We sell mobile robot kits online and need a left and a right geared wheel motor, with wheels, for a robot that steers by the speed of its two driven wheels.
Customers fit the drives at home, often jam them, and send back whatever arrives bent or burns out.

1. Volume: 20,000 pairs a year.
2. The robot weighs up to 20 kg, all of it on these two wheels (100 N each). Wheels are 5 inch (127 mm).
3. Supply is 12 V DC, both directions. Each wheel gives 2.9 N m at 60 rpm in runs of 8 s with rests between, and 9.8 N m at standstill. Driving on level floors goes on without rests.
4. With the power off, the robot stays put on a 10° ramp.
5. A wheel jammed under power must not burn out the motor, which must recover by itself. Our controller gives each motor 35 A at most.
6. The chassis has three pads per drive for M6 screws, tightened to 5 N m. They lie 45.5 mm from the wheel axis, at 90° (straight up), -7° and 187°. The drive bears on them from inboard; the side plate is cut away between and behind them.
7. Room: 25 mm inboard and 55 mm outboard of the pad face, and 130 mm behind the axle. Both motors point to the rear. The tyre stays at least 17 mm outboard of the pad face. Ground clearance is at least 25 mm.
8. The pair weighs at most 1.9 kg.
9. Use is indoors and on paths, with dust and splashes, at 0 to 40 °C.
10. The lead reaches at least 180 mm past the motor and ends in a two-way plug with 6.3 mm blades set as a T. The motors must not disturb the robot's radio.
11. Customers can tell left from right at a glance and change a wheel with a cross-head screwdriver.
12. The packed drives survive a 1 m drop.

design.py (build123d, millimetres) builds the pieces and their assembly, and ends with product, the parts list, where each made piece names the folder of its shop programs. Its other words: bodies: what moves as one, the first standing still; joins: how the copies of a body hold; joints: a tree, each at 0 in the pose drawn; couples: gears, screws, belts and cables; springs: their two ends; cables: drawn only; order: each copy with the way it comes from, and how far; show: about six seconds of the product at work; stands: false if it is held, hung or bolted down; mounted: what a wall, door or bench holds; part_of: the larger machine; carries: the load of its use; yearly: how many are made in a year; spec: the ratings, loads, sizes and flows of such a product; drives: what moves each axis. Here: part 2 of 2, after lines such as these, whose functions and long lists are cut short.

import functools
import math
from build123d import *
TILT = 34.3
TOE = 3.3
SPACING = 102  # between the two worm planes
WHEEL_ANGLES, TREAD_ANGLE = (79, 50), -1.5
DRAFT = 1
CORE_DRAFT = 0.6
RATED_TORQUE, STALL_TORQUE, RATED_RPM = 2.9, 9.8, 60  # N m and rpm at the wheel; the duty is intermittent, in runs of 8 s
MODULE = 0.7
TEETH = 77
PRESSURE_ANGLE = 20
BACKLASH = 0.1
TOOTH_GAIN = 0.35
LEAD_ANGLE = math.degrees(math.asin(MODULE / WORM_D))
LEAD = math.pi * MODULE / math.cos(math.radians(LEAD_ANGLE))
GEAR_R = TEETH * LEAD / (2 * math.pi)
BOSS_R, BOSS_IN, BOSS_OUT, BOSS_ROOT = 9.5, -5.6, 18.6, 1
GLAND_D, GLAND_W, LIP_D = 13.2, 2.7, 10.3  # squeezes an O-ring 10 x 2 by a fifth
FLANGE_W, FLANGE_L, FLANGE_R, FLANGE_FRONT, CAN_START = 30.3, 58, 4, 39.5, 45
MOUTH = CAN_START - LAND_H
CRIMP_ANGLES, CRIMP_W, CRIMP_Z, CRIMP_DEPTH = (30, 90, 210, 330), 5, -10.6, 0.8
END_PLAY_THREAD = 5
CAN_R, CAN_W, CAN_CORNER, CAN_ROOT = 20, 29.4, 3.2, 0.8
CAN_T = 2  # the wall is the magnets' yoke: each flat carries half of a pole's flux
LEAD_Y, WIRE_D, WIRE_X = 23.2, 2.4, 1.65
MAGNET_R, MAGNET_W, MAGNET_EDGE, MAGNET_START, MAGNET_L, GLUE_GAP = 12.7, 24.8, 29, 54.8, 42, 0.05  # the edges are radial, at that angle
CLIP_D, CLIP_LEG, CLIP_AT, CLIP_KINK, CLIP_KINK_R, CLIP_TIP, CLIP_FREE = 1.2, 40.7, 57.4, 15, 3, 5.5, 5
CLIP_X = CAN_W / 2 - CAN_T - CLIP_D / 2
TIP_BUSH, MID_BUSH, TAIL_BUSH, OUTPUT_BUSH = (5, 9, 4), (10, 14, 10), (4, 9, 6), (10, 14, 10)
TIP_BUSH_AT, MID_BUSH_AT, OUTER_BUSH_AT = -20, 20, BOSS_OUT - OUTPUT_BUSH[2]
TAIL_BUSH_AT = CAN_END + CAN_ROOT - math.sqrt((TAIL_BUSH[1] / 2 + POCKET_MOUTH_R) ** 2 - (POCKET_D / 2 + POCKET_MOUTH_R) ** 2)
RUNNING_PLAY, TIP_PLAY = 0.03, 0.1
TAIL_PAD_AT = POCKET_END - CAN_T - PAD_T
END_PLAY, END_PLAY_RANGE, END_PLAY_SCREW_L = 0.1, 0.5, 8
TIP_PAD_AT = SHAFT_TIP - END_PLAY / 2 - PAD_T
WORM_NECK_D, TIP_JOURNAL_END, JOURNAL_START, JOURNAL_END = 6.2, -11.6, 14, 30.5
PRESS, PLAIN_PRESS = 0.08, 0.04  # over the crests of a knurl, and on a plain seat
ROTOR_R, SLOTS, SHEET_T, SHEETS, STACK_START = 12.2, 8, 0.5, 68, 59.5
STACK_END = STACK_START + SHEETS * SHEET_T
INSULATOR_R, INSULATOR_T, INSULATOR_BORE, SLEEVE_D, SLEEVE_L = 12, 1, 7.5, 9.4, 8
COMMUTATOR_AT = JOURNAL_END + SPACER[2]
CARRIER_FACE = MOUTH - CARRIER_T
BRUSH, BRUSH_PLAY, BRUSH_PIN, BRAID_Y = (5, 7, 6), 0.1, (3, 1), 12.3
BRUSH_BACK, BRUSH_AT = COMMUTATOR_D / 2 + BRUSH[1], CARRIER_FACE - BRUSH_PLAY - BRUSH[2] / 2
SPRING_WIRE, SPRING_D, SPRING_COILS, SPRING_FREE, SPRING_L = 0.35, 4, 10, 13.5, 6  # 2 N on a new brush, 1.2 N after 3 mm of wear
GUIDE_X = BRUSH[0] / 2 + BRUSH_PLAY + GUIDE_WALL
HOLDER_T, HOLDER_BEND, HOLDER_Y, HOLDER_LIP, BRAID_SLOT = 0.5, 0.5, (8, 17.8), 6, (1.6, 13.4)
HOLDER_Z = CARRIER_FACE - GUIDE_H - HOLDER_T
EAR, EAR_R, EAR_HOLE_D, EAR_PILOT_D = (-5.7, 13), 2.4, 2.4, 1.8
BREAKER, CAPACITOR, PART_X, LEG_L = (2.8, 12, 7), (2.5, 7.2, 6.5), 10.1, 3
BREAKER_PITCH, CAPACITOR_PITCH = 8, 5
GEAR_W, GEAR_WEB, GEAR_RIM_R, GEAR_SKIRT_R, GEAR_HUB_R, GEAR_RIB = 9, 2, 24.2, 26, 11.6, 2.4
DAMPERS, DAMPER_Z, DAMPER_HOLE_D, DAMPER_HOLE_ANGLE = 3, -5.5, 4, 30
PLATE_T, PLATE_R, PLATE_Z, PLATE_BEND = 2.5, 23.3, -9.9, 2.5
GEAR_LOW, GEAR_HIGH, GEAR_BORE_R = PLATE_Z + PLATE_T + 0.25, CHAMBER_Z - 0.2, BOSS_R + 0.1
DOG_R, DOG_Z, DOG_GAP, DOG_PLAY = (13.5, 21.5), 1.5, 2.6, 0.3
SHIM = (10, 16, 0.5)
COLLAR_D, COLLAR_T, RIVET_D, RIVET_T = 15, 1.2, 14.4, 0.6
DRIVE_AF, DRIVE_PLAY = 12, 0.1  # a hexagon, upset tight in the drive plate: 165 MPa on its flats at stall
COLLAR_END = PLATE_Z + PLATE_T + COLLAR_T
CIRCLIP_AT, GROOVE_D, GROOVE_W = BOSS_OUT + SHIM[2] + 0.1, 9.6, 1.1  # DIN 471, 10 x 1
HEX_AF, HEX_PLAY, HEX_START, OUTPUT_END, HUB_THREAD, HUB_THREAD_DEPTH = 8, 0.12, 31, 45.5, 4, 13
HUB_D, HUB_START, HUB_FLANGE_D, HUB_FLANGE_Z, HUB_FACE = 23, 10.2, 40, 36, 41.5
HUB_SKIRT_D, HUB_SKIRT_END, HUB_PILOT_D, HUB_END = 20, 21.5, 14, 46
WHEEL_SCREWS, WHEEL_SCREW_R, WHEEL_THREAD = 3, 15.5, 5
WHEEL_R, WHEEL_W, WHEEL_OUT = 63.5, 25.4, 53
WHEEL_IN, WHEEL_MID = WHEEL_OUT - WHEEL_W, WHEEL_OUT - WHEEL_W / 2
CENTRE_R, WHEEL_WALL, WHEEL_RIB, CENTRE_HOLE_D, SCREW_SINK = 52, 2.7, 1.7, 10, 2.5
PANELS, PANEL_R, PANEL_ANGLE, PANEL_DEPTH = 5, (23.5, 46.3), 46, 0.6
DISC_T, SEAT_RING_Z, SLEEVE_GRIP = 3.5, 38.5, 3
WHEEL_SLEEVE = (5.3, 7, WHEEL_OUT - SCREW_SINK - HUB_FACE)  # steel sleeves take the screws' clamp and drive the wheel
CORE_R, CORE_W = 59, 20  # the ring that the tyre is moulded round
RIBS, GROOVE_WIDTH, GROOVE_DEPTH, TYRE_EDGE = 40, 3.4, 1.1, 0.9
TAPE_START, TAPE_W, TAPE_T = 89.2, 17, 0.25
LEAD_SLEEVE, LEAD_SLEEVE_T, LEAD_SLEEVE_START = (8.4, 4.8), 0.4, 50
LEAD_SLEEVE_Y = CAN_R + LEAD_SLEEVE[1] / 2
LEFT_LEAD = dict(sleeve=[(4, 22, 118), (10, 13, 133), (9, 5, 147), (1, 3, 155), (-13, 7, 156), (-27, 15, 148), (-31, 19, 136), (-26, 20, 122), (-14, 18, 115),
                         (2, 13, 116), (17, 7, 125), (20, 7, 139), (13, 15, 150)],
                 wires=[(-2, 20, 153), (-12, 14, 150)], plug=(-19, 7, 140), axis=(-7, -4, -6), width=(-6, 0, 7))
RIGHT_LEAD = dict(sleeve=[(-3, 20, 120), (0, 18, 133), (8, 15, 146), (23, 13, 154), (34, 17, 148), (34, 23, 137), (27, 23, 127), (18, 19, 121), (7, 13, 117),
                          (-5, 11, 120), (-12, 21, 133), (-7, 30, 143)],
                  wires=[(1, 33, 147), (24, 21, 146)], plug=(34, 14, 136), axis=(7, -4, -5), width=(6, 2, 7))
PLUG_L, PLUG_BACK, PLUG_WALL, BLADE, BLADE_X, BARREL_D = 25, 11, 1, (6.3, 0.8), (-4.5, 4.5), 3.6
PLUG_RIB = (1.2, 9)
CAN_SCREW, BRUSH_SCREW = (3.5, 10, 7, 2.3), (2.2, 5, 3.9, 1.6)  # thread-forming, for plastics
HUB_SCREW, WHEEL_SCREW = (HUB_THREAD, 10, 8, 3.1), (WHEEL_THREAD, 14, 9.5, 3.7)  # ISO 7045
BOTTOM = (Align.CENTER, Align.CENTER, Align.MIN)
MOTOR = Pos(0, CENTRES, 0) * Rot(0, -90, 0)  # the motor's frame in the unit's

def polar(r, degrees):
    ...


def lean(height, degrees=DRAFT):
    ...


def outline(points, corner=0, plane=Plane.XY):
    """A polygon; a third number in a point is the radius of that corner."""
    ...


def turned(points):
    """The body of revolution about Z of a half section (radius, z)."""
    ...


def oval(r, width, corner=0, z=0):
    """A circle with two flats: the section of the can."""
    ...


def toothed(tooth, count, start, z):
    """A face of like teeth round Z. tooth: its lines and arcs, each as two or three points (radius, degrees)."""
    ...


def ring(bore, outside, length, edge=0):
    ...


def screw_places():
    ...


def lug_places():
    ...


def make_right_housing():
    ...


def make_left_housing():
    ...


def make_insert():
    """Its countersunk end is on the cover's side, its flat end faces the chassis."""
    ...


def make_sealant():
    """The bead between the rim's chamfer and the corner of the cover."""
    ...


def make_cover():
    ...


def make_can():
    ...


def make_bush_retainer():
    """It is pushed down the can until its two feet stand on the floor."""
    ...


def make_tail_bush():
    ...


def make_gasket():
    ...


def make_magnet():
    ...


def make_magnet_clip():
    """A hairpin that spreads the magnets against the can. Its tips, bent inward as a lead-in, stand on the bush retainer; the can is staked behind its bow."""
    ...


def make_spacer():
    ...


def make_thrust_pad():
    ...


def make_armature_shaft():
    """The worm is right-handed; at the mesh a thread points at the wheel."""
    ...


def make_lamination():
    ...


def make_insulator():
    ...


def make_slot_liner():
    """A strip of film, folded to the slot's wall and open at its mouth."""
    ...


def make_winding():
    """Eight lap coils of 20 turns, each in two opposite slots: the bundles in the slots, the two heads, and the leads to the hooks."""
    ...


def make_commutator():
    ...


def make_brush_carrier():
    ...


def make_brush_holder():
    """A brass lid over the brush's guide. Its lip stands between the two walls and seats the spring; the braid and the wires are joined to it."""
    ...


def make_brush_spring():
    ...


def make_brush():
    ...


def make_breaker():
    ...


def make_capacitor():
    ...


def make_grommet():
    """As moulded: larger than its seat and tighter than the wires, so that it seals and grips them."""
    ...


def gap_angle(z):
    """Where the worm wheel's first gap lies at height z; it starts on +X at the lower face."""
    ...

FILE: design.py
def gear_outline(z):
    """The worm wheel's section at height z."""
    pressure = math.atan(math.tan(math.radians(PRESSURE_ANGLE)) / math.cos(math.radians(LEAD_ANGLE)))
    base = GEAR_R * math.cos(pressure)
    radii = (GEAR_R - 1.25 * MODULE, GEAR_R, GEAR_R + MODULE)
    involute = lambda angle: math.tan(angle) - angle
    half = [math.degrees((LEAD / 2 + TOOTH_GAIN - BACKLASH) / (2 * GEAR_R) + involute(pressure) - involute(math.acos(base / r))) for r in radii]
    rising, falling = ([(r, 180 / TEETH + way * h) for r, h in zip(radii, half)] for way in (-1, 1))
    return toothed([rising, [rising[-1], falling[-1]], falling[::-1], [falling[0], (radii[0], 540 / TEETH - half[0])]], TEETH, gap_angle(z), z)


def damper_pocket(corner):
    """The room between hub, rim and two ribs of the worm wheel, about +X."""
    with BuildSketch(Plane.XY.offset(PLATE_Z + PLATE_T)) as sector:
        Circle(GEAR_RIM_R)
        Circle(GEAR_HUB_R, mode=Mode.SUBTRACT)
        with PolarLocations(GEAR_RIM_R / 2, DAMPERS, 180 / DAMPERS):
            Rectangle(GEAR_RIM_R + 1, GEAR_RIB, mode=Mode.SUBTRACT)
        fillet(sector.vertices(), corner)
    face = sector.sketch.faces().sort_by(Axis.X)[-1]
    with BuildPart() as pocket:
        extrude(face if face.normal_at().Z > 0 else -face, GEAR_W / 2 - GEAR_WEB - PLATE_Z - PLATE_T, taper=CORE_DRAFT)
        fillet(pocket.edges().group_by(Axis.Z)[-1], 0.6)
    return pocket.part


def make_worm_wheel(hobbed=True):
    low, high, bore = GEAR_LOW, GEAR_HIGH, GEAR_BORE_R
    with BuildPart() as wheel:
        if hobbed:
            loft([gear_outline(-GEAR_W / 2), gear_outline(GEAR_W / 2)], ruled=True)
        else:
            add(turned([(0, -GEAR_W / 2), (GEAR_R + MODULE, -GEAR_W / 2), (GEAR_R + MODULE - lean(GEAR_W, CORE_DRAFT), GEAR_W / 2), (0, GEAR_W / 2)]))
        add(turned([(0, low), (GEAR_SKIRT_R - 0.1, low), (GEAR_SKIRT_R, -GEAR_W / 2), (GEAR_HUB_R + 0.5, GEAR_W / 2), (GEAR_HUB_R, high), (0, high)]))
        add(turned([(0, low), (bore - lean(high - low, CORE_DRAFT), low), (bore, high - 0.4), (bore + 0.4, high), (0, high)]), mode=Mode.SUBTRACT)
        with PolarLocations(0, DAMPERS):
            add(damper_pocket(1), mode=Mode.SUBTRACT)
    return wheel.part


def damper_block():
    with BuildPart() as rubber:
        add(damper_pocket(2.5))
        split(bisect_by=Plane.XY.offset(DAMPER_Z))
    return rubber.part


def make_damper():
    """A rubber block; a dog of the drive plate stands in its blind slot, and two blind holes give it room to bulge."""
    half, mouth = PLATE_T / 2, 0.8
    slot = [(half + mouth, DAMPER_Z), (half, DAMPER_Z + mouth), (half, DOG_Z + 0.1), (-half, DOG_Z + 0.1), (-half, DAMPER_Z + mouth), (-half - mouth, DAMPER_Z)]
    with BuildPart() as damper:
        add(damper_block())
        extrude(outline(slot, plane=Plane.YZ.offset(DOG_R[0] - DOG_PLAY)), DOG_R[1] - DOG_R[0] + 2 * DOG_PLAY, mode=Mode.SUBTRACT)
        with Locations([(*polar((GEAR_HUB_R + GEAR_RIM_R) / 2, way * DAMPER_HOLE_ANGLE), DAMPER_Z) for way in (1, -1)]):
            Cone(DAMPER_HOLE_D / 2, DAMPER_HOLE_D / 2 - 0.3, DOG_Z - 1 - DAMPER_Z, align=BOTTOM, mode=Mode.SUBTRACT)
    return damper.part


def drive_hexagon(play=0, z=0):
    """The section by which the drive plate turns the output shaft."""
    with BuildSketch(Plane.XY.offset(z)) as sketch:
        RegularPolygon((DRIVE_AF - play) / 2, 6, major_radius=False)
    return sketch.sketch


def make_drive_plate():
    t, top, root = PLATE_T, PLATE_Z + PLATE_T, -PLATE_T / 2 - PLATE_BEND
    dog = [(root - 2, PLATE_Z), (t / 2, PLATE_Z, PLATE_BEND + t), (t / 2, DOG_Z), (-t / 2, DOG_Z), (-t / 2, top, PLATE_BEND), (root - 2, top)]
    with BuildPart() as plate:
        with BuildSketch(Plane.XY.offset(PLATE_Z)):
            Circle(PLATE_R)
            add(drive_hexagon(), mode=Mode.SUBTRACT)
            with PolarLocations(0, DAMPERS):
                add(outline(dog_window()), mode=Mode.SUBTRACT)
        extrude(amount=t)
        with PolarLocations(0, DAMPERS):
            add(extrude(outline(dog, plane=Plane.YZ.offset(DOG_R[0])), DOG_R[1] - DOG_R[0], mode=Mode.PRIVATE))
    return plate.part


def dog_window():
    """The notch in the drive plate from which a dog is bent up."""
    inner, root = DOG_R[0] - DOG_GAP, -PLATE_T / 2 - PLATE_BEND - 1
    return [(inner, root, 1), (PLATE_R + 3, root), (PLATE_R + 3, 12), (inner, 12, 1)]


def rivet_head():
    return turned([(0, PLATE_Z - RIVET_T), (RIVET_D / 2 - RIVET_T, PLATE_Z - RIVET_T), (RIVET_D / 2, PLATE_Z), (0, PLATE_Z)])


def spigot_end():
    """Where the hexagon ends before it is upset to fill the drive plate and to form the head."""
    return PLATE_Z + PLATE_T - (rivet_head().volume + drive_hexagon().area * PLATE_T) / drive_hexagon(DRIVE_PLAY).area


def make_output_shaft(riveted=True):
    r, top = (OUTPUT_BUSH[0] - RUNNING_PLAY) / 2, PLATE_Z + PLATE_T
    with BuildPart() as shaft:
        add(turned([(0, top), (COLLAR_D / 2, top), (COLLAR_D / 2, COLLAR_END), (r, COLLAR_END), (r, CIRCLIP_AT), (GROOVE_D / 2, CIRCLIP_AT), (GROOVE_D / 2, CIRCLIP_AT + GROOVE_W),
                    (r, CIRCLIP_AT + GROOVE_W), (r, HEX_START - 0.2), (r - 0.2, HEX_START), (0, HEX_START)]))
        if riveted:
            extrude(drive_hexagon(z=top), -PLATE_T)
            add(rivet_head())
        else:
            extrude(drive_hexagon(DRIVE_PLAY, top), spigot_end() - top)
        with BuildSketch(Plane.XY.offset(HEX_START)):
            RegularPolygon((HEX_AF - HEX_PLAY) / 2, 6, major_radius=False)
        extrude(amount=OUTPUT_END - HEX_START)
        add(turned([(HEX_AF / 2 - 0.3, OUTPUT_END), (HEX_AF, OUTPUT_END), (HEX_AF, OUTPUT_END - HEX_AF / 2 - 0.3)]), mode=Mode.SUBTRACT)
        with Locations((0, 0, OUTPUT_END - HUB_THREAD_DEPTH)):
            Cylinder(HUB_THREAD / 2, HUB_THREAD_DEPTH, align=BOTTOM, mode=Mode.SUBTRACT)
    return shaft.part


def make_hub():
    r, flange, pilot, skirt, bore, edge = HUB_D / 2, HUB_FLANGE_D / 2, HUB_PILOT_D / 2, HUB_SKIRT_D / 2, OUTPUT_BUSH[0] / 2, 0.4
    with BuildPart() as hub:
        add(turned([(skirt + edge, HUB_START), (r - edge, HUB_START), (r, HUB_START + edge), (r, HUB_FLANGE_Z, 0.8), (flange - edge, HUB_FLANGE_Z), (flange, HUB_FLANGE_Z + edge),
                    (flange, HUB_FACE - edge), (flange - edge, HUB_FACE), (pilot, HUB_FACE), (pilot, HUB_END - edge), (pilot - edge, HUB_END), (0, HUB_END),
                    (0, HEX_START), (bore, HEX_START), (bore, HUB_SKIRT_END + edge), (bore + edge, HUB_SKIRT_END), (skirt, HUB_SKIRT_END), (skirt, HUB_START + edge)]))
        with BuildSketch(Plane.XY.offset(HEX_START)):
            RegularPolygon(HEX_AF / 2, 6, major_radius=False)
            with PolarLocations(WHEEL_SCREW_R, WHEEL_SCREWS):  # M5 for the wheel
                Circle(WHEEL_THREAD / 2)
        extrude(amount=HUB_END - HEX_START, mode=Mode.SUBTRACT)
    return hub.part


# ---------------------------------------------------------------- wheel
def core_ring():
    """Half section of the rim's outside: a web carries a ring, and the tyre flows into the two grooves."""
    w, inner, rim = WHEEL_WALL, CORE_R - WHEEL_WALL, CENTRE_R + lean(WHEEL_W / 2)
    side = lambda way: [(CENTRE_R, WHEEL_MID + way * WHEEL_W / 2), (rim, WHEEL_MID + way * w / 2, 1), (inner, WHEEL_MID + way * w / 2, 1),
                        (inner + lean(CORE_W / 2), WHEEL_MID + way * CORE_W / 2), (CORE_R - lean(CORE_W / 2), WHEEL_MID + way * CORE_W / 2)]
    return [*side(1), (CORE_R, WHEEL_MID), *side(-1)[::-1]]


def cup_wall():
    """Half section of the rim's inside."""
    rim = CENTRE_R - WHEEL_WALL
    return [(rim + 0.2, WHEEL_IN), (rim - 0.2, WHEEL_OUT - DISC_T, 1.5)]


@functools.cache
def make_wheel_centre():
    back, seat, sleeve = WHEEL_OUT - DISC_T, HUB_FLANGE_D / 2 + 0.1, HUB_PILOT_D / 2 + 0.1
    with BuildPart() as wheel:
        add(turned([(CENTRE_HOLE_D / 2, WHEEL_OUT), *core_ring(), *cup_wall(), (CENTRE_HOLE_D / 2, back)]))
        # the hub's seat: a ring round its flange, a sleeve on its pilot, three bosses and ribs
        for r, top in ((seat, SEAT_RING_Z), (sleeve, HUB_FACE)):
            draft = lean(back - top, CORE_DRAFT)
            add(turned([(r + 0.45, top), (r + WHEEL_RIB - draft, top), (r + WHEEL_RIB, back, 0.7), (r + 3, back), (r + 3, back + 1), (r - 1.5, back + 1), (r - 1.5, back),
                        (r + 0.05 - draft, back, 0.7), (r + 0.05, top + 0.4)]))
        with BuildSketch(Plane.XY.offset(back)):
            with PolarLocations(WHEEL_SCREW_R, WHEEL_SCREWS):
                Circle(5.3)
            with PolarLocations((sleeve + seat) / 2 + 0.7, 2 * WHEEL_SCREWS):
                Rectangle(seat - sleeve - 0.8, WHEEL_RIB)
        extrude(amount=HUB_FACE - back, taper=CORE_DRAFT)
        with BuildSketch(Plane.XY.offset(back + 1)):
            with PolarLocations(WHEEL_SCREW_R, WHEEL_SCREWS):
                Circle(7.2)
        extrude(amount=-2.6, taper=3 * DRAFT)
        # the face: five sunk panels and the screws' seats
        panel = [(PANEL_R[0], WHEEL_OUT), (PANEL_R[0] + PANEL_DEPTH, WHEEL_OUT - PANEL_DEPTH), (PANEL_R[1] - PANEL_DEPTH, WHEEL_OUT - PANEL_DEPTH), (PANEL_R[1], WHEEL_OUT)]
        for k in range(PANELS):
            revolve(outline(panel, plane=Plane.XZ.rotated((0, 0, k * 360 / PANELS - PANEL_ANGLE / 2))), Axis.Z, PANEL_ANGLE, mode=Mode.SUBTRACT)
        floor, grip, hole = WHEEL_OUT - SCREW_SINK, HUB_FACE + SLEEVE_GRIP, (WHEEL_SLEEVE[1] - PRESS) / 2
        with PolarLocations(WHEEL_SCREW_R, WHEEL_SCREWS):
            add(turned([(0, WHEEL_OUT), (5, WHEEL_OUT), (4.9, floor), (hole + lean(floor - grip), floor), (hole, grip), (hole, HUB_FACE), (0, HUB_FACE)]), mode=Mode.SUBTRACT)
    return wheel.part


def tread(r, z):
    """The tyre's outline at height z: forty ribs with rounded shoulders."""
    pitch, half, floor = 360 / RIBS, math.degrees(GROOVE_WIDTH / 2 / WHEEL_R), math.degrees(0.25 / WHEEL_R)
    slope = lambda way: [(r - GROOVE_DEPTH, way * floor), (r - 0.3 * GROOVE_DEPTH, way * half / 2), (r, way * half)]
    return toothed([slope(-1)[::-1], [slope(-1)[0], slope(1)[0]], slope(1), [(r, half), (r, pitch / 2), (r, pitch - half)]], RIBS, pitch / 2, z)


@functools.cache
def tyre_body():
    shoulder = WHEEL_R - lean(WHEEL_W / 2, 1.5 * DRAFT)
    rows = [(shoulder - TYRE_EDGE, WHEEL_IN), (shoulder, WHEEL_IN + TYRE_EDGE), (WHEEL_R, WHEEL_MID), (shoulder, WHEEL_OUT - TYRE_EDGE), (shoulder - TYRE_EDGE, WHEEL_OUT)]
    with BuildPart() as body:
        loft([tread(r, z) for r, z in rows], ruled=True)
    return body.part


def make_tyre():
    with BuildPart() as tyre:
        add(tyre_body())
        add(turned([(0, WHEEL_OUT), *core_ring(), (0, WHEEL_IN)]), mode=Mode.SUBTRACT)
    return tyre.part


# ---------------------------------------------------------------- lead
def lead_path(lead):
    """The sleeve's middle line: along the can, then round its loop."""
    tail = (0, LEAD_SLEEVE_Y, TAPE_START + TAPE_W + 1)
    loop = Edge.make_spline([tail, *lead["sleeve"]], [(0, 0, 1), (Vector(lead["wires"][0]) - Vector(lead["sleeve"][-2])).normalized()], scale=False)
    return Wire([Edge.make_line((0, LEAD_SLEEVE_Y, LEAD_SLEEVE_START), tail), loop])


def lead_planes(lead, step=4):
    """Planes across the sleeve, from the flange to its free end; their X follows the sleeve's width."""
    path = lead_path(lead)
    planes, width, count = [], Vector(1, 0, 0), round(path.length / step)
    for k in range(count + 1):
        along = path % (k / count)
        width = width - along * width.dot(along)
        planes.append(Plane(path @ (k / count), width, along))
    return planes


def sleeve_section(grow):
    with BuildSketch() as sketch:
        SlotOverall(*(size + 2 * grow for size in LEAD_SLEEVE))
    return sketch.sketch


def lead_sleeve(lead):
    """Lofted outside and bore, closed by a ring at each end."""
    planes = lead_planes(lead)
    outside, bore = ([plane * sleeve_section(grow).wire() for plane in planes] for grow in (-0.01, -LEAD_SLEEVE_T))
    walls = [face for wires in (outside, bore) for face in Solid.make_loft(wires).faces().sort_by(SortBy.AREA)[2:]]
    with BuildPart() as sleeve:
        add(Solid(Shell([*walls, *(Face(outside[end], [bore[end]]) for end in (0, -1))])))
    return sleeve.part


def make_black_sleeve():
    return lead_sleeve(LEFT_LEAD)


def make_grey_sleeve():
    return lead_sleeve(RIGHT_LEAD)


def taut(grow):
    """The outline of tape drawn taut over can and sleeve."""
    with BuildSketch() as sketch:
        add(oval(CAN_R + grow, CAN_W + 2 * grow, CAN_CORNER + grow))
        with Locations((0, LEAD_SLEEVE_Y)):
            add(sleeve_section(grow))
        x, y = polar(LEAD_SLEEVE[1] / 2 + grow - 0.01, 45)
        shoulder, foot = (x + (LEAD_SLEEVE[0] - LEAD_SLEEVE[1]) / 2, y + LEAD_SLEEVE_Y), polar(CAN_R + grow - 0.01, 48)
        add(outline([shoulder, (-shoulder[0], shoulder[1]), (-foot[0], foot[1]), foot]))
    return sketch.sketch


def make_tape():
    with BuildPart() as tape:
        extrude(taut(TAPE_T), TAPE_W)
        extrude(taut(0), TAPE_W, mode=Mode.SUBTRACT)
    return tape.part


def plug_section(z, upright, flat, corner):
    """The T of the two ways: one blade stands upright, the other lies flat."""
    with BuildSketch(Plane.XY.offset(z)) as sketch:
        for x, size in zip(BLADE_X, (upright, flat)):
            with Locations((x, 0)):
                RectangleRounded(*size, corner)
    return sketch.sketch


def blade_places():
    return [Pos(x, 0, 0) * Rot(0, 0, turn) for x, turn in zip(BLADE_X, (90, 0))]


def make_plug():
    with BuildPart() as plug:
        extrude(plug_section(0, (7.5, 10), (11, 6.6), 0.6), PLUG_BACK)
        extrude(plug_section(PLUG_BACK, (10.5, 14.4), (12.5, 9.8), 1.2), PLUG_L - PLUG_BACK)
        extrude(plug_section(PLUG_BACK + PLUG_WALL, (8.5, 12.4), (10.5, 7.8), 0.4), PLUG_L, mode=Mode.SUBTRACT)
        with Locations((BLADE_X[0] - 5.25, 0, PLUG_BACK)):  # the raised way for the socket's latch
            Box(2 * PLUG_RIB[0], PLUG_RIB[1], PLUG_L - PLUG_BACK, align=BOTTOM)
            with Locations((0, 0, PLUG_WALL)):
                Box(2 * PLUG_WALL + 0.2, PLUG_RIB[1] - 2 * PLUG_WALL, PLUG_L, align=(Align.MIN, Align.CENTER, Align.MIN), mode=Mode.SUBTRACT)
        with Locations(blade_places()):
            Box(BLADE[0] + 0.7, 4.4, PLUG_BACK - 2, align=BOTTOM, mode=Mode.SUBTRACT)
            Box(BLADE[0] - PRESS, BLADE[1], PLUG_L, align=BOTTOM, mode=Mode.SUBTRACT)
    return plug.part


def make_blade():
    with BuildPart() as blade:
        with Locations((0, 0, PLUG_BACK - 3)):
            Box(*BLADE, 12, align=BOTTOM)
            chamfer(blade.edges().filter_by(Axis.Y).group_by(Axis.Z)[-1], 1)
        with Locations((0, 0, 3)):
            Cylinder(BARREL_D / 2, PLUG_BACK - 5, align=BOTTOM)
            Cylinder(WIRE_D / 2, 2, align=BOTTOM, mode=Mode.SUBTRACT)
    return blade.part


def plug_plane(lead):
    return Plane(lead["plug"], lead["width"], lead["axis"])


# ---------------------------------------------------------------- standard parts
def pan_screw(d, length, head_d, head_h):
    """A pan head screw with a cross recess."""
    tip = [(0.38 * d, -length), (d / 2, 0.12 * d - length)]
    with BuildPart() as screw:
        with BuildSketch(Plane.XZ):
            with BuildLine():
                Polyline((0.3 * head_d, head_h), (0, head_h), (0, -length), *tip, (d / 2, 0), (head_d / 2, 0), (head_d / 2, 0.45 * head_h))
                TangentArc((head_d / 2, 0.45 * head_h), (0.3 * head_d, head_h), tangent=(0, 1))
            make_face()
        revolve(axis=Axis.Z)
        wing = [(-0.26 * head_d, head_h), (-0.08 * head_d, 0.3 * head_h), (0.08 * head_d, 0.3 * head_h), (0.26 * head_d, head_h)]
        for plane in (Plane.XZ, Plane.YZ):
            extrude(outline(wing, plane=plane), 0.1 * d, both=True, mode=Mode.SUBTRACT)
    return screw.part


def make_set_screw():
    r, length = END_PLAY_THREAD / 2, END_PLAY_SCREW_L
    with BuildPart() as screw:
        add(turned([(0, 0), (r, 0), (r, 0.6 - length), (r - 0.6, -length), (0, -length)]))
        with BuildSketch():
            RegularPolygon(2.5 / 2, 6, major_radius=False)
        extrude(amount=-3, mode=Mode.SUBTRACT)
    return screw.part


def make_o_ring():
    with BuildPart() as o_ring:
        Torus(6, 1)
    return o_ring.part


def make_circlip():
    lug, back, gap, wide = 3.3, 1.8, 2.4, 3  # DIN 471, 10 x 1
    inner, across = GROOVE_D / 2, (gap + wide) / 2
    with BuildPart() as circlip:
        with BuildSketch() as flat:
            with Locations((0, 0.2 * back)):
                Circle(inner + 0.8 * back)
            with Locations((-across, -0.6 * inner), (across, -0.6 * inner)):
                Rectangle(wide, inner + lug, align=(Align.CENTER, Align.MAX))
            Circle(inner + lug, mode=Mode.INTERSECT)
            Circle(inner, mode=Mode.SUBTRACT)
            Rectangle(gap, inner + 2 * lug, align=(Align.CENTER, Align.MAX), mode=Mode.SUBTRACT)
            fillet(flat.vertices(), 0.15 * back)
            with Locations((-across, -6), (across, -6)):
                Circle(0.75, mode=Mode.SUBTRACT)
        extrude(amount=1)
    return circlip.part


# ---------------------------------------------------------------- places
LEFT, RIGHT = (Pos(way * SPACING / 2, 0, WHEEL_R) * Rot(0, 0, way * TOE) * Rot(TILT, 0, 0) * Plane.YZ.location for way in (-1, 1))
SIDES, UNITS, LEADS = ("left", "right"), (LEFT, RIGHT), (LEFT_LEAD, RIGHT_LEAD)
MOTORS = [unit * MOTOR for unit in UNITS]
AXLES = [LEFT * Rot(0, 180, 0), RIGHT]  # Z points to the wheel
WHEELS = [axle * Rot(0, 0, angle) for axle, angle in zip(AXLES, WHEEL_ANGLES)]
ROTORS = [motor * Rot(0, 0, way * TEETH * (angle + gap_angle(0) - 90) % 360) for motor, way, angle in zip(MOTORS, (1, -1), WHEEL_ANGLES)]  # in mesh with the wheels
PLUGS = [motor * plug_plane(lead).location for motor, lead in zip(MOTORS, LEADS)]
COVER_TURNS = (180 - 2 * CRIMP_ANGLES[0], 0)  # the tabs are symmetric about the first one, so the cover fits both hands
OPPOSITE = (Rot(0, 0, 0), Rot(0, 0, 180))
FLIP = Rot(0, 180, 0)
SPRING_PLACES = [turn * Pos(0, BRUSH_BACK, BRUSH_AT) * Rot(-90, 0, 0) for turn in OPPOSITE]


def each(frames, piece, *places):
    """The copies of a piece at these places, first in the left unit and then in the right."""
    return [frame * place * piece for frame in frames for place in places or [Pos()]]


def at(z):
    return Pos(0, 0, z)


if __name__ == "__main__":
    thirds = [Rot(0, 0, k * 360 / DAMPERS) for k in range(DAMPERS)]
    cover = make_cover()
    assembly = Compound(children=[
        LEFT * make_left_housing(),  # Left housing-1
        RIGHT * make_right_housing(),  # Right housing-1
        *each(AXLES, make_insert(), *[Pos(*place) for place in lug_places()]),  # Insert
        *each(AXLES, make_sealant()),  # Cover sealant
        *[axle * Rot(0, 0, turn) * cover for axle, turn in zip(AXLES, COVER_TURNS)],  # Cover
        *each(MOTORS, make_can()),  # Can
        *each(MOTORS, make_gasket(), at(MOUTH)),  # Gasket
        *each(MOTORS, pan_screw(*CAN_SCREW), *[Pos(x, y, CAN_START + CAN_T) for x, y in screw_places()]),  # Can screw
        *each(MOTORS, make_magnet(), *[turn * at(MAGNET_START) for turn in OPPOSITE]),  # Magnet
        *each(MOTORS, make_magnet_clip(), *[Pos(way * CLIP_X, 0, CLIP_AT) for way in (1, -1)]),  # Magnet clip
        *each(MOTORS, ring(*TIP_BUSH, 0.3), at(TIP_BUSH_AT)),  # Tip bush
        *each(MOTORS, ring(*MID_BUSH, 0.4), at(MID_BUSH_AT)),  # Middle bush
        *each(MOTORS, make_tail_bush(), at(TAIL_BUSH_AT)),  # Tail bush
        *each(MOTORS, make_bush_retainer()),  # Bush retainer
        *each(MOTORS, make_thrust_pad(), at(TIP_PAD_AT), at(TAIL_PAD_AT)),  # Thrust pad
        *each(MOTORS, make_set_screw(), at(TIP_PAD_AT - END_PLAY_SCREW_L) * FLIP),  # End-play screw
        *each(ROTORS, make_armature_shaft()),  # Armature shaft
        *each(ROTORS, make_lamination(), *[at(STACK_START + k * SHEET_T) for k in range(SHEETS)]),  # Lamination
        *each(ROTORS, make_insulator(), at(STACK_START) * FLIP, at(STACK_END)),  # End insulator
        *each(ROTORS, make_slot_liner(), *[Rot(0, 0, (k + 0.5) * 360 / SLOTS) * at(STACK_START - INSULATOR_T) for k in range(SLOTS)]),  # Slot liner
        *each(ROTORS, make_winding()),  # Winding
        *each(ROTORS, make_spacer(), at(JOURNAL_END)),  # Spacer
        *each(ROTORS, make_commutator(), at(COMMUTATOR_AT)),  # Commutator
        *each(MOTORS, make_brush_carrier()),  # Brush carrier
        *each(MOTORS, make_brush_holder(), *OPPOSITE),  # Brush holder
        *each(MOTORS, make_brush_spring(), *SPRING_PLACES),  # Brush spring
        *each(MOTORS, make_brush(), *OPPOSITE),  # Brush
        *each(MOTORS, pan_screw(*BRUSH_SCREW), *[turn * Pos(*EAR, HOLDER_Z) * FLIP for turn in OPPOSITE]),  # Brush screw
        *each(MOTORS, make_breaker(), Pos(PART_X, 0, CARRIER_FACE)),  # Thermal breaker
        *each(MOTORS, make_capacitor(), Pos(-PART_X, 0, CARRIER_FACE)),  # Capacitor
        *each(MOTORS, make_grommet()),  # Grommet
        *each(AXLES, ring(*OUTPUT_BUSH, 0.4), at(BOSS_IN), at(OUTER_BUSH_AT)),  # Output bush
        *each(AXLES, make_o_ring(), at(OUTER_BUSH_AT - GLAND_W / 2)),  # O-ring
        *each(WHEELS, make_worm_wheel()),  # Worm wheel
        *each(WHEELS, make_damper(), *thirds),  # Damper
        *each(WHEELS, make_drive_plate()),  # Drive plate
        *each(WHEELS, make_output_shaft()),  # Output shaft
        *each(AXLES, ring(*SHIM), at(COLLAR_END + 0.05), at(CIRCLIP_AT - SHIM[2])),  # Shim
        *each(AXLES, make_circlip(), at(CIRCLIP_AT)),  # Circlip
        *each(WHEELS, make_hub()),  # Hub
        *each(WHEELS, ring(4.3, 12, 1), at(HUB_END)),  # Hub washer
        *each(WHEELS, pan_screw(*HUB_SCREW), at(HUB_END + 1)),  # Hub screw
        *each(WHEELS, make_wheel_centre()),  # Wheel centre
        *each(WHEELS, make_tyre(), Rot(0, 0, TREAD_ANGLE)),  # Tyre
        *each(WHEELS, ring(*WHEEL_SLEEVE, 0.1), *[turn * Pos(WHEEL_SCREW_R, 0, HUB_FACE) for turn in thirds]),  # Wheel sleeve
        *each(WHEELS, pan_screw(*WHEEL_SCREW), *[turn * Pos(WHEEL_SCREW_R, 0, WHEEL_OUT - SCREW_SINK) for turn in thirds]),  # Wheel screw
        MOTORS[0] * make_black_sleeve(),  # Black sleeve-1
        MOTORS[1] * make_grey_sleeve(),  # Grey sleeve-1
        *each(MOTORS, make_tape(), at(TAPE_START)),  # Tape
        *each(PLUGS, make_plug()),  # Plug
        *each(PLUGS, make_blade(), *blade_places()),  # Blade
    ])


# ---------------------------------------------------------------- the product
PER_UNIT = {"Insert": 3, "Can screw": 4, "Magnet": 2, "Magnet clip": 2, "Thrust pad": 2, "Lamination": SHEETS, "End insulator": 2, "Slot liner": SLOTS, "Brush spring": 2, "Brush": 2,
            "Brush holder": 2, "Brush screw": 2, "Output bush": 2, "Damper": DAMPERS, "Shim": 2, "Wheel sleeve": WHEEL_SCREWS, "Wheel screw": WHEEL_SCREWS, "Blade": 2}
HANDED = {"Housing": ("Left housing-1", "Right housing-1"), "Sleeve": ("Black sleeve-1", "Grey sleeve-1")}
ARMATURE = ("Armature shaft", "Lamination", "End insulator", "Slot liner", "Winding", "Spacer", "Commutator")
OUTPUT = ("Worm wheel", "Damper", "Drive plate", "Output shaft", "Shim", "Circlip", "Hub", "Hub washer", "Hub screw", "Wheel centre", "Tyre", "Wheel sleeve", "Wheel screw")


def copies(unit, *names):
    """The copies of these pieces in the left (0) or the right (1) unit."""
    count = lambda name: PER_UNIT.get(name, 1)
    return [HANDED[name][unit] if name in HANDED else f"{name}-{unit * count(name) + k + 1}" for name in names for k in range(count(name))]


def point(frame, *xyz):
    return [round(v, 4) for v in (frame * Pos(*xyz)).position]


def direction(frame, *xyz):
    return [round(v, 6) for v in ((frame * Pos(*xyz)).position - frame.position).normalized()]


def joins(unit):
    pairs = [("Insert", "Housing", "overmould"), ("Tip bush", "Housing", "press"), ("Middle bush", "Housing", "press"), ("Output bush", "Housing", "press"),
             ("Cover", "Housing", "crimp"), ("Cover sealant", "Housing", "glue"), ("Cover sealant", "Cover", "glue"),
             ("Bush retainer", "Can", "press"), ("Bush retainer", "Tail bush", "clamp"), ("Magnet", "Can", "glue"), ("Brush carrier", "Housing", "press"), ("Brush carrier", "Can", "press"),
             ("Lamination", "Armature shaft", "press"), ("Commutator", "Armature shaft", "press"), ("Winding", "Commutator", "weld"),
             ("Thermal breaker", "Brush carrier", "glue"), ("Capacitor", "Brush carrier", "glue"), ("Output shaft", "Drive plate", "stake"),
             ("Tyre", "Wheel centre", "overmould"), ("Wheel sleeve", "Wheel centre", "press"), ("Tape", "Can", "glue"), ("Tape", "Sleeve", "glue"),
             ("End-play screw", "Housing", "glue"), ("Hub screw", "Output shaft", "glue"), ("Wheel screw", "Hub", "glue"),  # thread locker, which a driver can undo
             ("Blade", "Plug", "press")]  # a lance on each blade latches in the plug
    sheets = copies(unit, "Lamination")
    insulators = [[insulator, sheet, "press"] for insulator, sheet in zip(copies(unit, "End insulator"), (sheets[0], sheets[-1]))]
    return [[copy, *copies(unit, base), how] for name, base, how in pairs for copy in copies(unit, name)] + insulators

def steps(unit):
    tail, tip = direction(MOTORS[unit], 0, 0, 1), direction(MOTORS[unit], 0, 0, -1)
    out, inward = direction(AXLES[unit], 0, 0, 1), direction(AXLES[unit], 0, 0, -1)
    of = lambda name: copies(unit, name)
    put = lambda what, way, travel: {"put": what, "from": way, "travel": travel}
    group = lambda name, *inner: {"group": f"{SIDES[unit]} {name}", "steps": list(inner)}
    built = lambda name: [f"@{SIDES[unit]} {name}"]
    # The brushes go in from the side once the commutator is in the carrier, so nothing has to be pushed past them.
    brushes = [put([of(name)[k]], direction(MOTORS[unit], 0, way, 0), 20) for k, way in enumerate((1, -1)) for name in ("Brush", "Brush spring", "Brush holder")]
    return [
        {"put": of("Insert")}, put(of("Housing"), out, 40),  # injected round the inserts in its mould
        put(of("Thrust pad")[:1], tail, 75), put(of("Tip bush"), tail, 75), put(of("Middle bush"), tail, 35),
        put(of("Output bush")[:1], inward, 25), put(of("O-ring"), out, 20), put(of("Output bush")[1:], out, 20),
        group("core", {"put": of("Lamination")[:1]}, *[put([sheet], tail, 2) for sheet in of("Lamination")[1:]],  # stacked and locked in the die
              put(of("End insulator")[:1], tip, 5), put(of("End insulator")[1:], tail, 5), put(of("Slot liner"), tail, 40)),
        group("brush gear", {"put": of("Brush carrier")}, put(of("Thermal breaker") + of("Capacitor"), tip, 10)),
        # One nest clocks the hooks to the slots; the wound armature is skimmed and balanced.
        group("armature", {"put": of("Armature shaft")}, put(of("Spacer"), tail, 95), put(of("Commutator"), tail, 90), put(built("core"), tail, 70),
              {"put": of("Winding"), "in_place": "wound"}),
        # The magnets' glue cures on a mandrel. The core cannot pass a clip's bow, so the clips follow the armature; then the flats are staked against an anvil in the mouth.
        group("motor", {"put": of("Can")}, put(of("Thrust pad")[1:], tip, 75), put(of("Tail bush"), tip, 75), put(of("Bush retainer"), tip, 70),
              put(of("Magnet"), tip, 60), put(built("armature"), tip, 75), put(of("Magnet clip"), tip, 130), put(of("Gasket"), tip, 70), put(of("Grommet"), tip, 15),
              put(built("brush gear"), tip, 80), *brushes, put(of("Brush screw"), tip, 20)),
        put(built("motor"), tail, 80), put(of("Can screw"), tail, 75), put(of("End-play screw"), tip, 15),
        # the 5 g of grease that go in with the worm wheel, and a dab on each thrust pad, are not drawn
        {**put(of("Worm wheel"), inward, 25), "lead": 2 * math.pi * GEAR_R / math.tan(math.radians(LEAD_ANGLE)), "at": point(AXLES[unit], 0, 0, 0)},
        put(of("Damper"), inward, 20), put(of("Shim")[:1], inward, 15),
        group("spindle", {"put": of("Output shaft")}, put(of("Drive plate"), inward, 15)),
        put(built("spindle"), inward, 65), put(of("Shim")[1:], out, 30), put(of("Circlip"), out, 30),
        {"put": of("Cover sealant"), "in_place": "poured"}, put(of("Cover"), inward, 12),
        {"put": of("Sleeve"), "in_place": "threaded"}, {"put": of("Tape"), "in_place": "wound"},
        group("plug", {"put": of("Plug")}, put(of("Blade"), direction(PLUGS[unit], 0, 0, -1), 25)),
        put(built("plug"), direction(PLUGS[unit], 0, 0, 1), 30),
        put(of("Hub"), out, 40), put(of("Hub washer"), out, 10), put(of("Hub screw"), out, 15),
        group("wheel", {"put": of("Wheel centre")}, {"put": of("Tyre"), "in_place": "poured"},  # injected round the centre in its mould
              put(of("Wheel sleeve"), out, 15)),
        put(built("wheel"), out, 30), put(of("Wheel screw"), out, 20),
    ]


def brush_springs(unit):
    return [{"copy": copy, "from": ["frame", point(MOTORS[unit] * place, 0, 0, 0)], "to": ["frame", point(MOTORS[unit] * place, 0, 0, SPRING_L)]}
            for copy, place in zip(copies(unit, "Brush spring"), SPRING_PLACES)]


def cable(unit, d, colour, route):
    """route: points in the motor's frame, each with the cable's direction there."""
    return {"d": d, "finish": colour, "through": [["frame", point(MOTORS[unit], *p), direction(MOTORS[unit], *way)] for p, way in route]}


def free_lead(unit, side):
    """One wire from the grommet through the sleeve to its blade; side is 1 for the red and -1 for the black."""
    planes, plug = lead_planes(LEADS[unit]), plug_plane(LEADS[unit])
    route = [((side * WIRE_X, LEAD_Y, z), (0, 0, 1)) for z in (CARRIER_FACE, CAN_START + CAN_T + 0.5)]
    route += [(plane.from_local_coords((side * 1.3, 0, 0)), plane.z_dir) for plane in [*planes[1:-1:2], planes[-1]]]
    way = side if planes[-1].x_dir.dot(plug.x_dir) > 0 else -side
    bare = Edge.make_spline([planes[-1].origin, *LEADS[unit]["wires"], plug.origin], [planes[-1].z_dir, plug.z_dir], scale=False)
    route += [(bare @ 0.5 + (planes[-1].x_dir * side + plug.x_dir * way).normalized() * 2.2, bare % 0.5)]
    return route + [(plug.from_local_coords((BLADE_X[way > 0], 0, z)), plug.z_dir) for z in (0, 5)]


def wiring(unit):
    legs, leads, lip = CARRIER_FACE - BREAKER[2] - LEG_L / 2, CARRIER_FACE - CAPACITOR[2] - LEG_L / 2, BRUSH_BACK + SPRING_L + HOLDER_T
    braid = lambda way: [((0, way * BRAID_Y, BRUSH_AT - BRUSH[2] / 2), (0, 0, -1)), ((way * 0.8, way * 14.6, HOLDER_Z - 4), (way * 0.3, way, 0)),
                         ((way * 1.6, way * 17, HOLDER_Z), (0, 0, 1))]  # slack for 3 mm of wear
    return [
        cable(unit, WIRE_D, "#b3122e plastic", [((PART_X - 1.45, BREAKER_PITCH / 2, legs), (0, 1, 0)), ((8, 12, 34.6), (-0.1, 1, 0.3)), ((7.2, 17.5, 36.9), (-0.35, 1, 0.3)),
                                                ((4.6, 22, 38.2), (-1, 0.75, 0.5)), *free_lead(unit, 1)]),
        cable(unit, WIRE_D, "black plastic", [((-WIRE_X, lip + WIRE_D / 2, HOLDER_Z + 1.5), (0, 0.3, 1)), *free_lead(unit, -1)]),
        cable(unit, 1.4, "copper", [((PART_X - 0.95, -BREAKER_PITCH / 2, legs), (-0.5, -1, 0)), ((GUIDE_X - 1, -HOLDER_Y[0] - 1.5, HOLDER_Z - 0.7), (-1, -0.6, 0.2))]),
        *[cable(unit, 1, "copper", braid(way)) for way in (1, -1)],
        *[cable(unit, 0.6, "tin", [((-PART_X, way * (CAPACITOR_PITCH / 2 + 0.3), leads), (0.5, way, 0)), ((1 - GUIDE_X, way * (HOLDER_Y[0] + 1), HOLDER_Z - 0.3), (1, way * 0.6, 0.2))])
          for way in (1, -1)],
    ]


def made(folder, material, finish, **more):
    return {"folder": folder, "material": material, "finish": finish, **more}


def bought(name, material, finish, grams, **more):
    return {"bought": name, "material": material, "finish": finish, "grams": grams, **more}


def bush(size, grams):
    return bought("sintered bronze bush {} x {} x {}".format(*size), "sintered bronze SINT-A50, oil-soaked", "bronze, brass-coloured", grams)


def forming_screw(size, pitch, grams):
    d, length = size[:2]
    thread = {"male": True, "d": d, "pitch": -pitch, "from": [0, 0, 0], "to": [0, 0, -length]}
    return bought(f"thread-forming pan head screw for plastics {d} x {length}, cross recess", "steel", "zinc steel", grams, threads=[thread])


BOTH = (0, 1)
product = {
    "name": "Pair of 12 V worm-geared wheel drives with 5 inch wheels",
    "yearly": 20000,
    "pieces": {
        "Left housing": made("left_housing", "PBT-GF30", "black plastic"),
        "Right housing": made("right_housing", "PBT-GF30", "black plastic"),
        "Insert": made("insert", "cold-heading steel C10C", "zinc steel"),
        "Cover": made("cover", "steel DC01", "zinc steel", set=True),
        "Can": made("can", "steel DC01", "zinc steel", set=True),
        "Gasket": made("gasket", "rubber NBR", "black rubber"),
        "Magnet clip": made("magnet_clip", "spring steel", "blackened steel", flexible=True),
        "Bush retainer": made("bush_retainer", "spring steel", "steel", flexible=True),
        "Thrust pad": made("thrust_pad", "spring steel", "steel"),
        "Spacer": made("spacer", "PA6", "white plastic"),
        "Armature shaft": made("armature_shaft", "steel C45", "steel"),
        "Lamination": made("lamination", "electrical steel M400-50A", "steel"),
        "End insulator": made("end_insulator", "PA6", "green plastic"),
        "Brush carrier": made("brush_carrier", "PA6-GF30 V0", "#d8d2c0 plastic"),
        "Brush holder": made("brush_holder", "brass C260", "brass"),
        "Brush spring": made("brush_spring", "stainless steel 304", "steel"),
        "Grommet": made("grommet", "rubber NBR", "black rubber"),
        "Worm wheel": made("worm_wheel", "PEEK-CF30", "black plastic"),
        "Damper": made("damper", "rubber NBR", "black rubber"),
        "Drive plate": made("drive_plate", "structural steel S355", "zinc steel"),
        "Output shaft": made("output_shaft", "bolt steel 23MnB4", "steel", set=True),
        "Hub": made("hub", "free-cutting steel 11SMnPb30", "zinc steel"),
        "Wheel centre": made("wheel_centre", "PP", "black plastic"),
        "Tyre": made("tyre", "TPE", "#21438c rubber"),
        "Magnet": bought("ferrite arc magnet Y28H-2, R17.95 x R12.7 x 42", "ferrite", "dark grey ceramic", 30),  # of high coercivity: it keeps its field through stalls and reversals
        "Slot liner": bought("polyester slot insulation film 0.15 mm, 130 C", "PET", "white plastic", 0.1, flexible=True),
        "Winding": bought("enamelled copper wire 0.5 mm, 8 coils of 20 turns, 12 V", "copper", "copper", 37),
        "Commutator": bought("hook commutator, 8 bars, 13 x 7.5 x 14", "copper", "copper", 6.5),
        "Brush": bought("copper-graphite brush 5 x 6 x 7 with copper braid, 12 V", "copper graphite", "dark brown", 0.9),
        "Thermal breaker": bought("bimetal thermal breaker 12 V, holds 6 A, trips in 35 s at 9 A and in 3 s at 26 A, opens at 100 C, self-resetting", "steel", "steel", 1.2),
        "Capacitor": bought("film capacitor 100 nF 63 V", "PBT", "yellow plastic", 0.2),
        "Tip bush": bush(TIP_BUSH, 1.16),
        "Middle bush": bush(MID_BUSH, 4.98),
        "Tail bush": bought("spherical self-aligning sintered bronze bush {} x {} x {}".format(*TAIL_BUSH), "sintered bronze SINT-A50, oil-soaked", "bronze, brass-coloured", 1.6),
        "Output bush": bush(OUTPUT_BUSH, 4.98),
        "O-ring": {"bought": "ORING 10x2"},
        "Cover sealant": bought("polyurethane sealant, 1 mm bead", "polyurethane rubber", "black rubber", 0.12),
        "Wheel sleeve": bought("steel spacer sleeve {} x {} x {:g}".format(*WHEEL_SLEEVE), "mild steel", "zinc steel", 1.16),
        "Shim": bought("shim ring 10 x 16 x 0.5, steel, DIN 988", "steel strip, cold rolled", "steel", 0.481),
        "Circlip": bought("shaft circlip DIN 471 10 x 1, groove 9.6 x 1.1", "spring steel", "blackened spring steel", 0.427, flexible=True),
        "Hub washer": bought("large or penny washer ISO7093 M4, 12 x 1, zinc steel", "mild steel", "zinc steel", 0.77),
        "Hub screw": {"bought": "ISO7045 M4x10"},
        "Wheel screw": {"bought": "ISO7045 M5x14"},
        "Can screw": forming_screw(CAN_SCREW, 1.57, 1.0),
        "Brush screw": forming_screw(BRUSH_SCREW, 0.98, 0.2),
        "End-play screw": {"bought": "ISO4026 M5x8"},
        "Black sleeve": bought("soft PVC sleeving 6 mm, black", "PVC", "black plastic", 2.6, flexible=True),
        "Grey sleeve": bought("soft PVC sleeving 6 mm, grey", "PVC", "#b9b4a0 plastic", 2.5, flexible=True),
        "Tape": bought("PVC adhesive tape 17 mm, black", "PVC", "black plastic", 0.7, flexible=True),
        "Plug": bought("two-way plug housing for 6.3 mm blades, T pattern", "PA6", "white plastic", 2.2),
        "Blade": bought("blade terminal 6.3 x 0.8, 25 A, crimp", "brass", "brass", 0.8),
    },
    "bodies": {"frame": [], **{f"{SIDES[u]} {name}": copies(u, *pieces) for u in BOTH for name, pieces in (("wheel", OUTPUT), ("armature", ARMATURE))}},
    "joins": [join for u in BOTH for join in joins(u)],
    "joints": [{"name": f"{SIDES[u]} {name}", "type": "hinge", "on": "frame", "moves": f"{SIDES[u]} {name}", "at": point(frames[u], 0, 0, 0), "axis": direction(frames[u], 0, 0, 1)}
               for u in BOTH for name, frames in (("wheel", UNITS), ("armature", MOTORS))],
    "couples": [{"follows": f"{SIDES[u]} armature", "drive": f"{SIDES[u]} wheel", "ratio": -TEETH, "between": copies(u, "Armature shaft", "Worm wheel")} for u in BOTH],
    # The armature turns at 5,600 rpm unloaded, which is 72 rpm at the wheel, and stalls at 0.4 N m; the stall torque at the wheel takes 0.38.
    # The rated torque is for runs of 8 s with rests between them; without rests the motor bears about 1 N m.
    "drives": [{"joint": f"{SIDES[u]} wheel", "by": copies(u, "Can", "Winding"), "rated": RATED_TORQUE, "peak": STALL_TORQUE, "speed": 6 * RATED_RPM} for u in BOTH],
    # One rail for each unit: 12 V from the host's fused H-bridge, 2.5 A unloaded, 9 A at the rated torque, 27.6 A stalled; the host's stop button cuts it.
    # Blade, red wire (1.5 mm2), breaker, link, lower holder, braid and brush, commutator and winding, upper brush, braid and holder, black wire, blade.
    # The capacitor lies across the two holders. There is no brake, encoder or sensor.
    "cables": [wire for u in BOTH for wire in wiring(u)],
    "springs": [spring for u in BOTH for spring in brush_springs(u)],
    "order": [step for u in BOTH for step in ({"group": f"{SIDES[u]} unit", "steps": steps(u)}, {"put": [f"@{SIDES[u]} unit"], "from": [0, 0, 1], "travel": 150})],
    "show": [{"move": {"left wheel": -360, "right wheel": -360}, "seconds": 2}, {"move": {"left wheel": -540, "right wheel": -180}, "seconds": 1.5},
             {"move": {"left wheel": -360, "right wheel": -360}, "seconds": 1.5}, {"move": {"left wheel": 0, "right wheel": 0}, "seconds": 2}],
    # The floor's push on each tyre under a robot of 20 kg; an estimate
    "carries": [{"on": copies(u, "Tyre"), "newtons": 100, "way": [0, 0, 1]} for u in BOTH],
    "stands": False,
    "mounted": list(HANDED["Housing"]),
    "part_of": "mobile robot, whose chassis holds each housing by its three M6 inserts",
    "spec": {"grams": 1700, "volts": 12, "loads": [{"joint": f"{side} wheel", "newton_metres": STALL_TORQUE} for side in SIDES]},
}
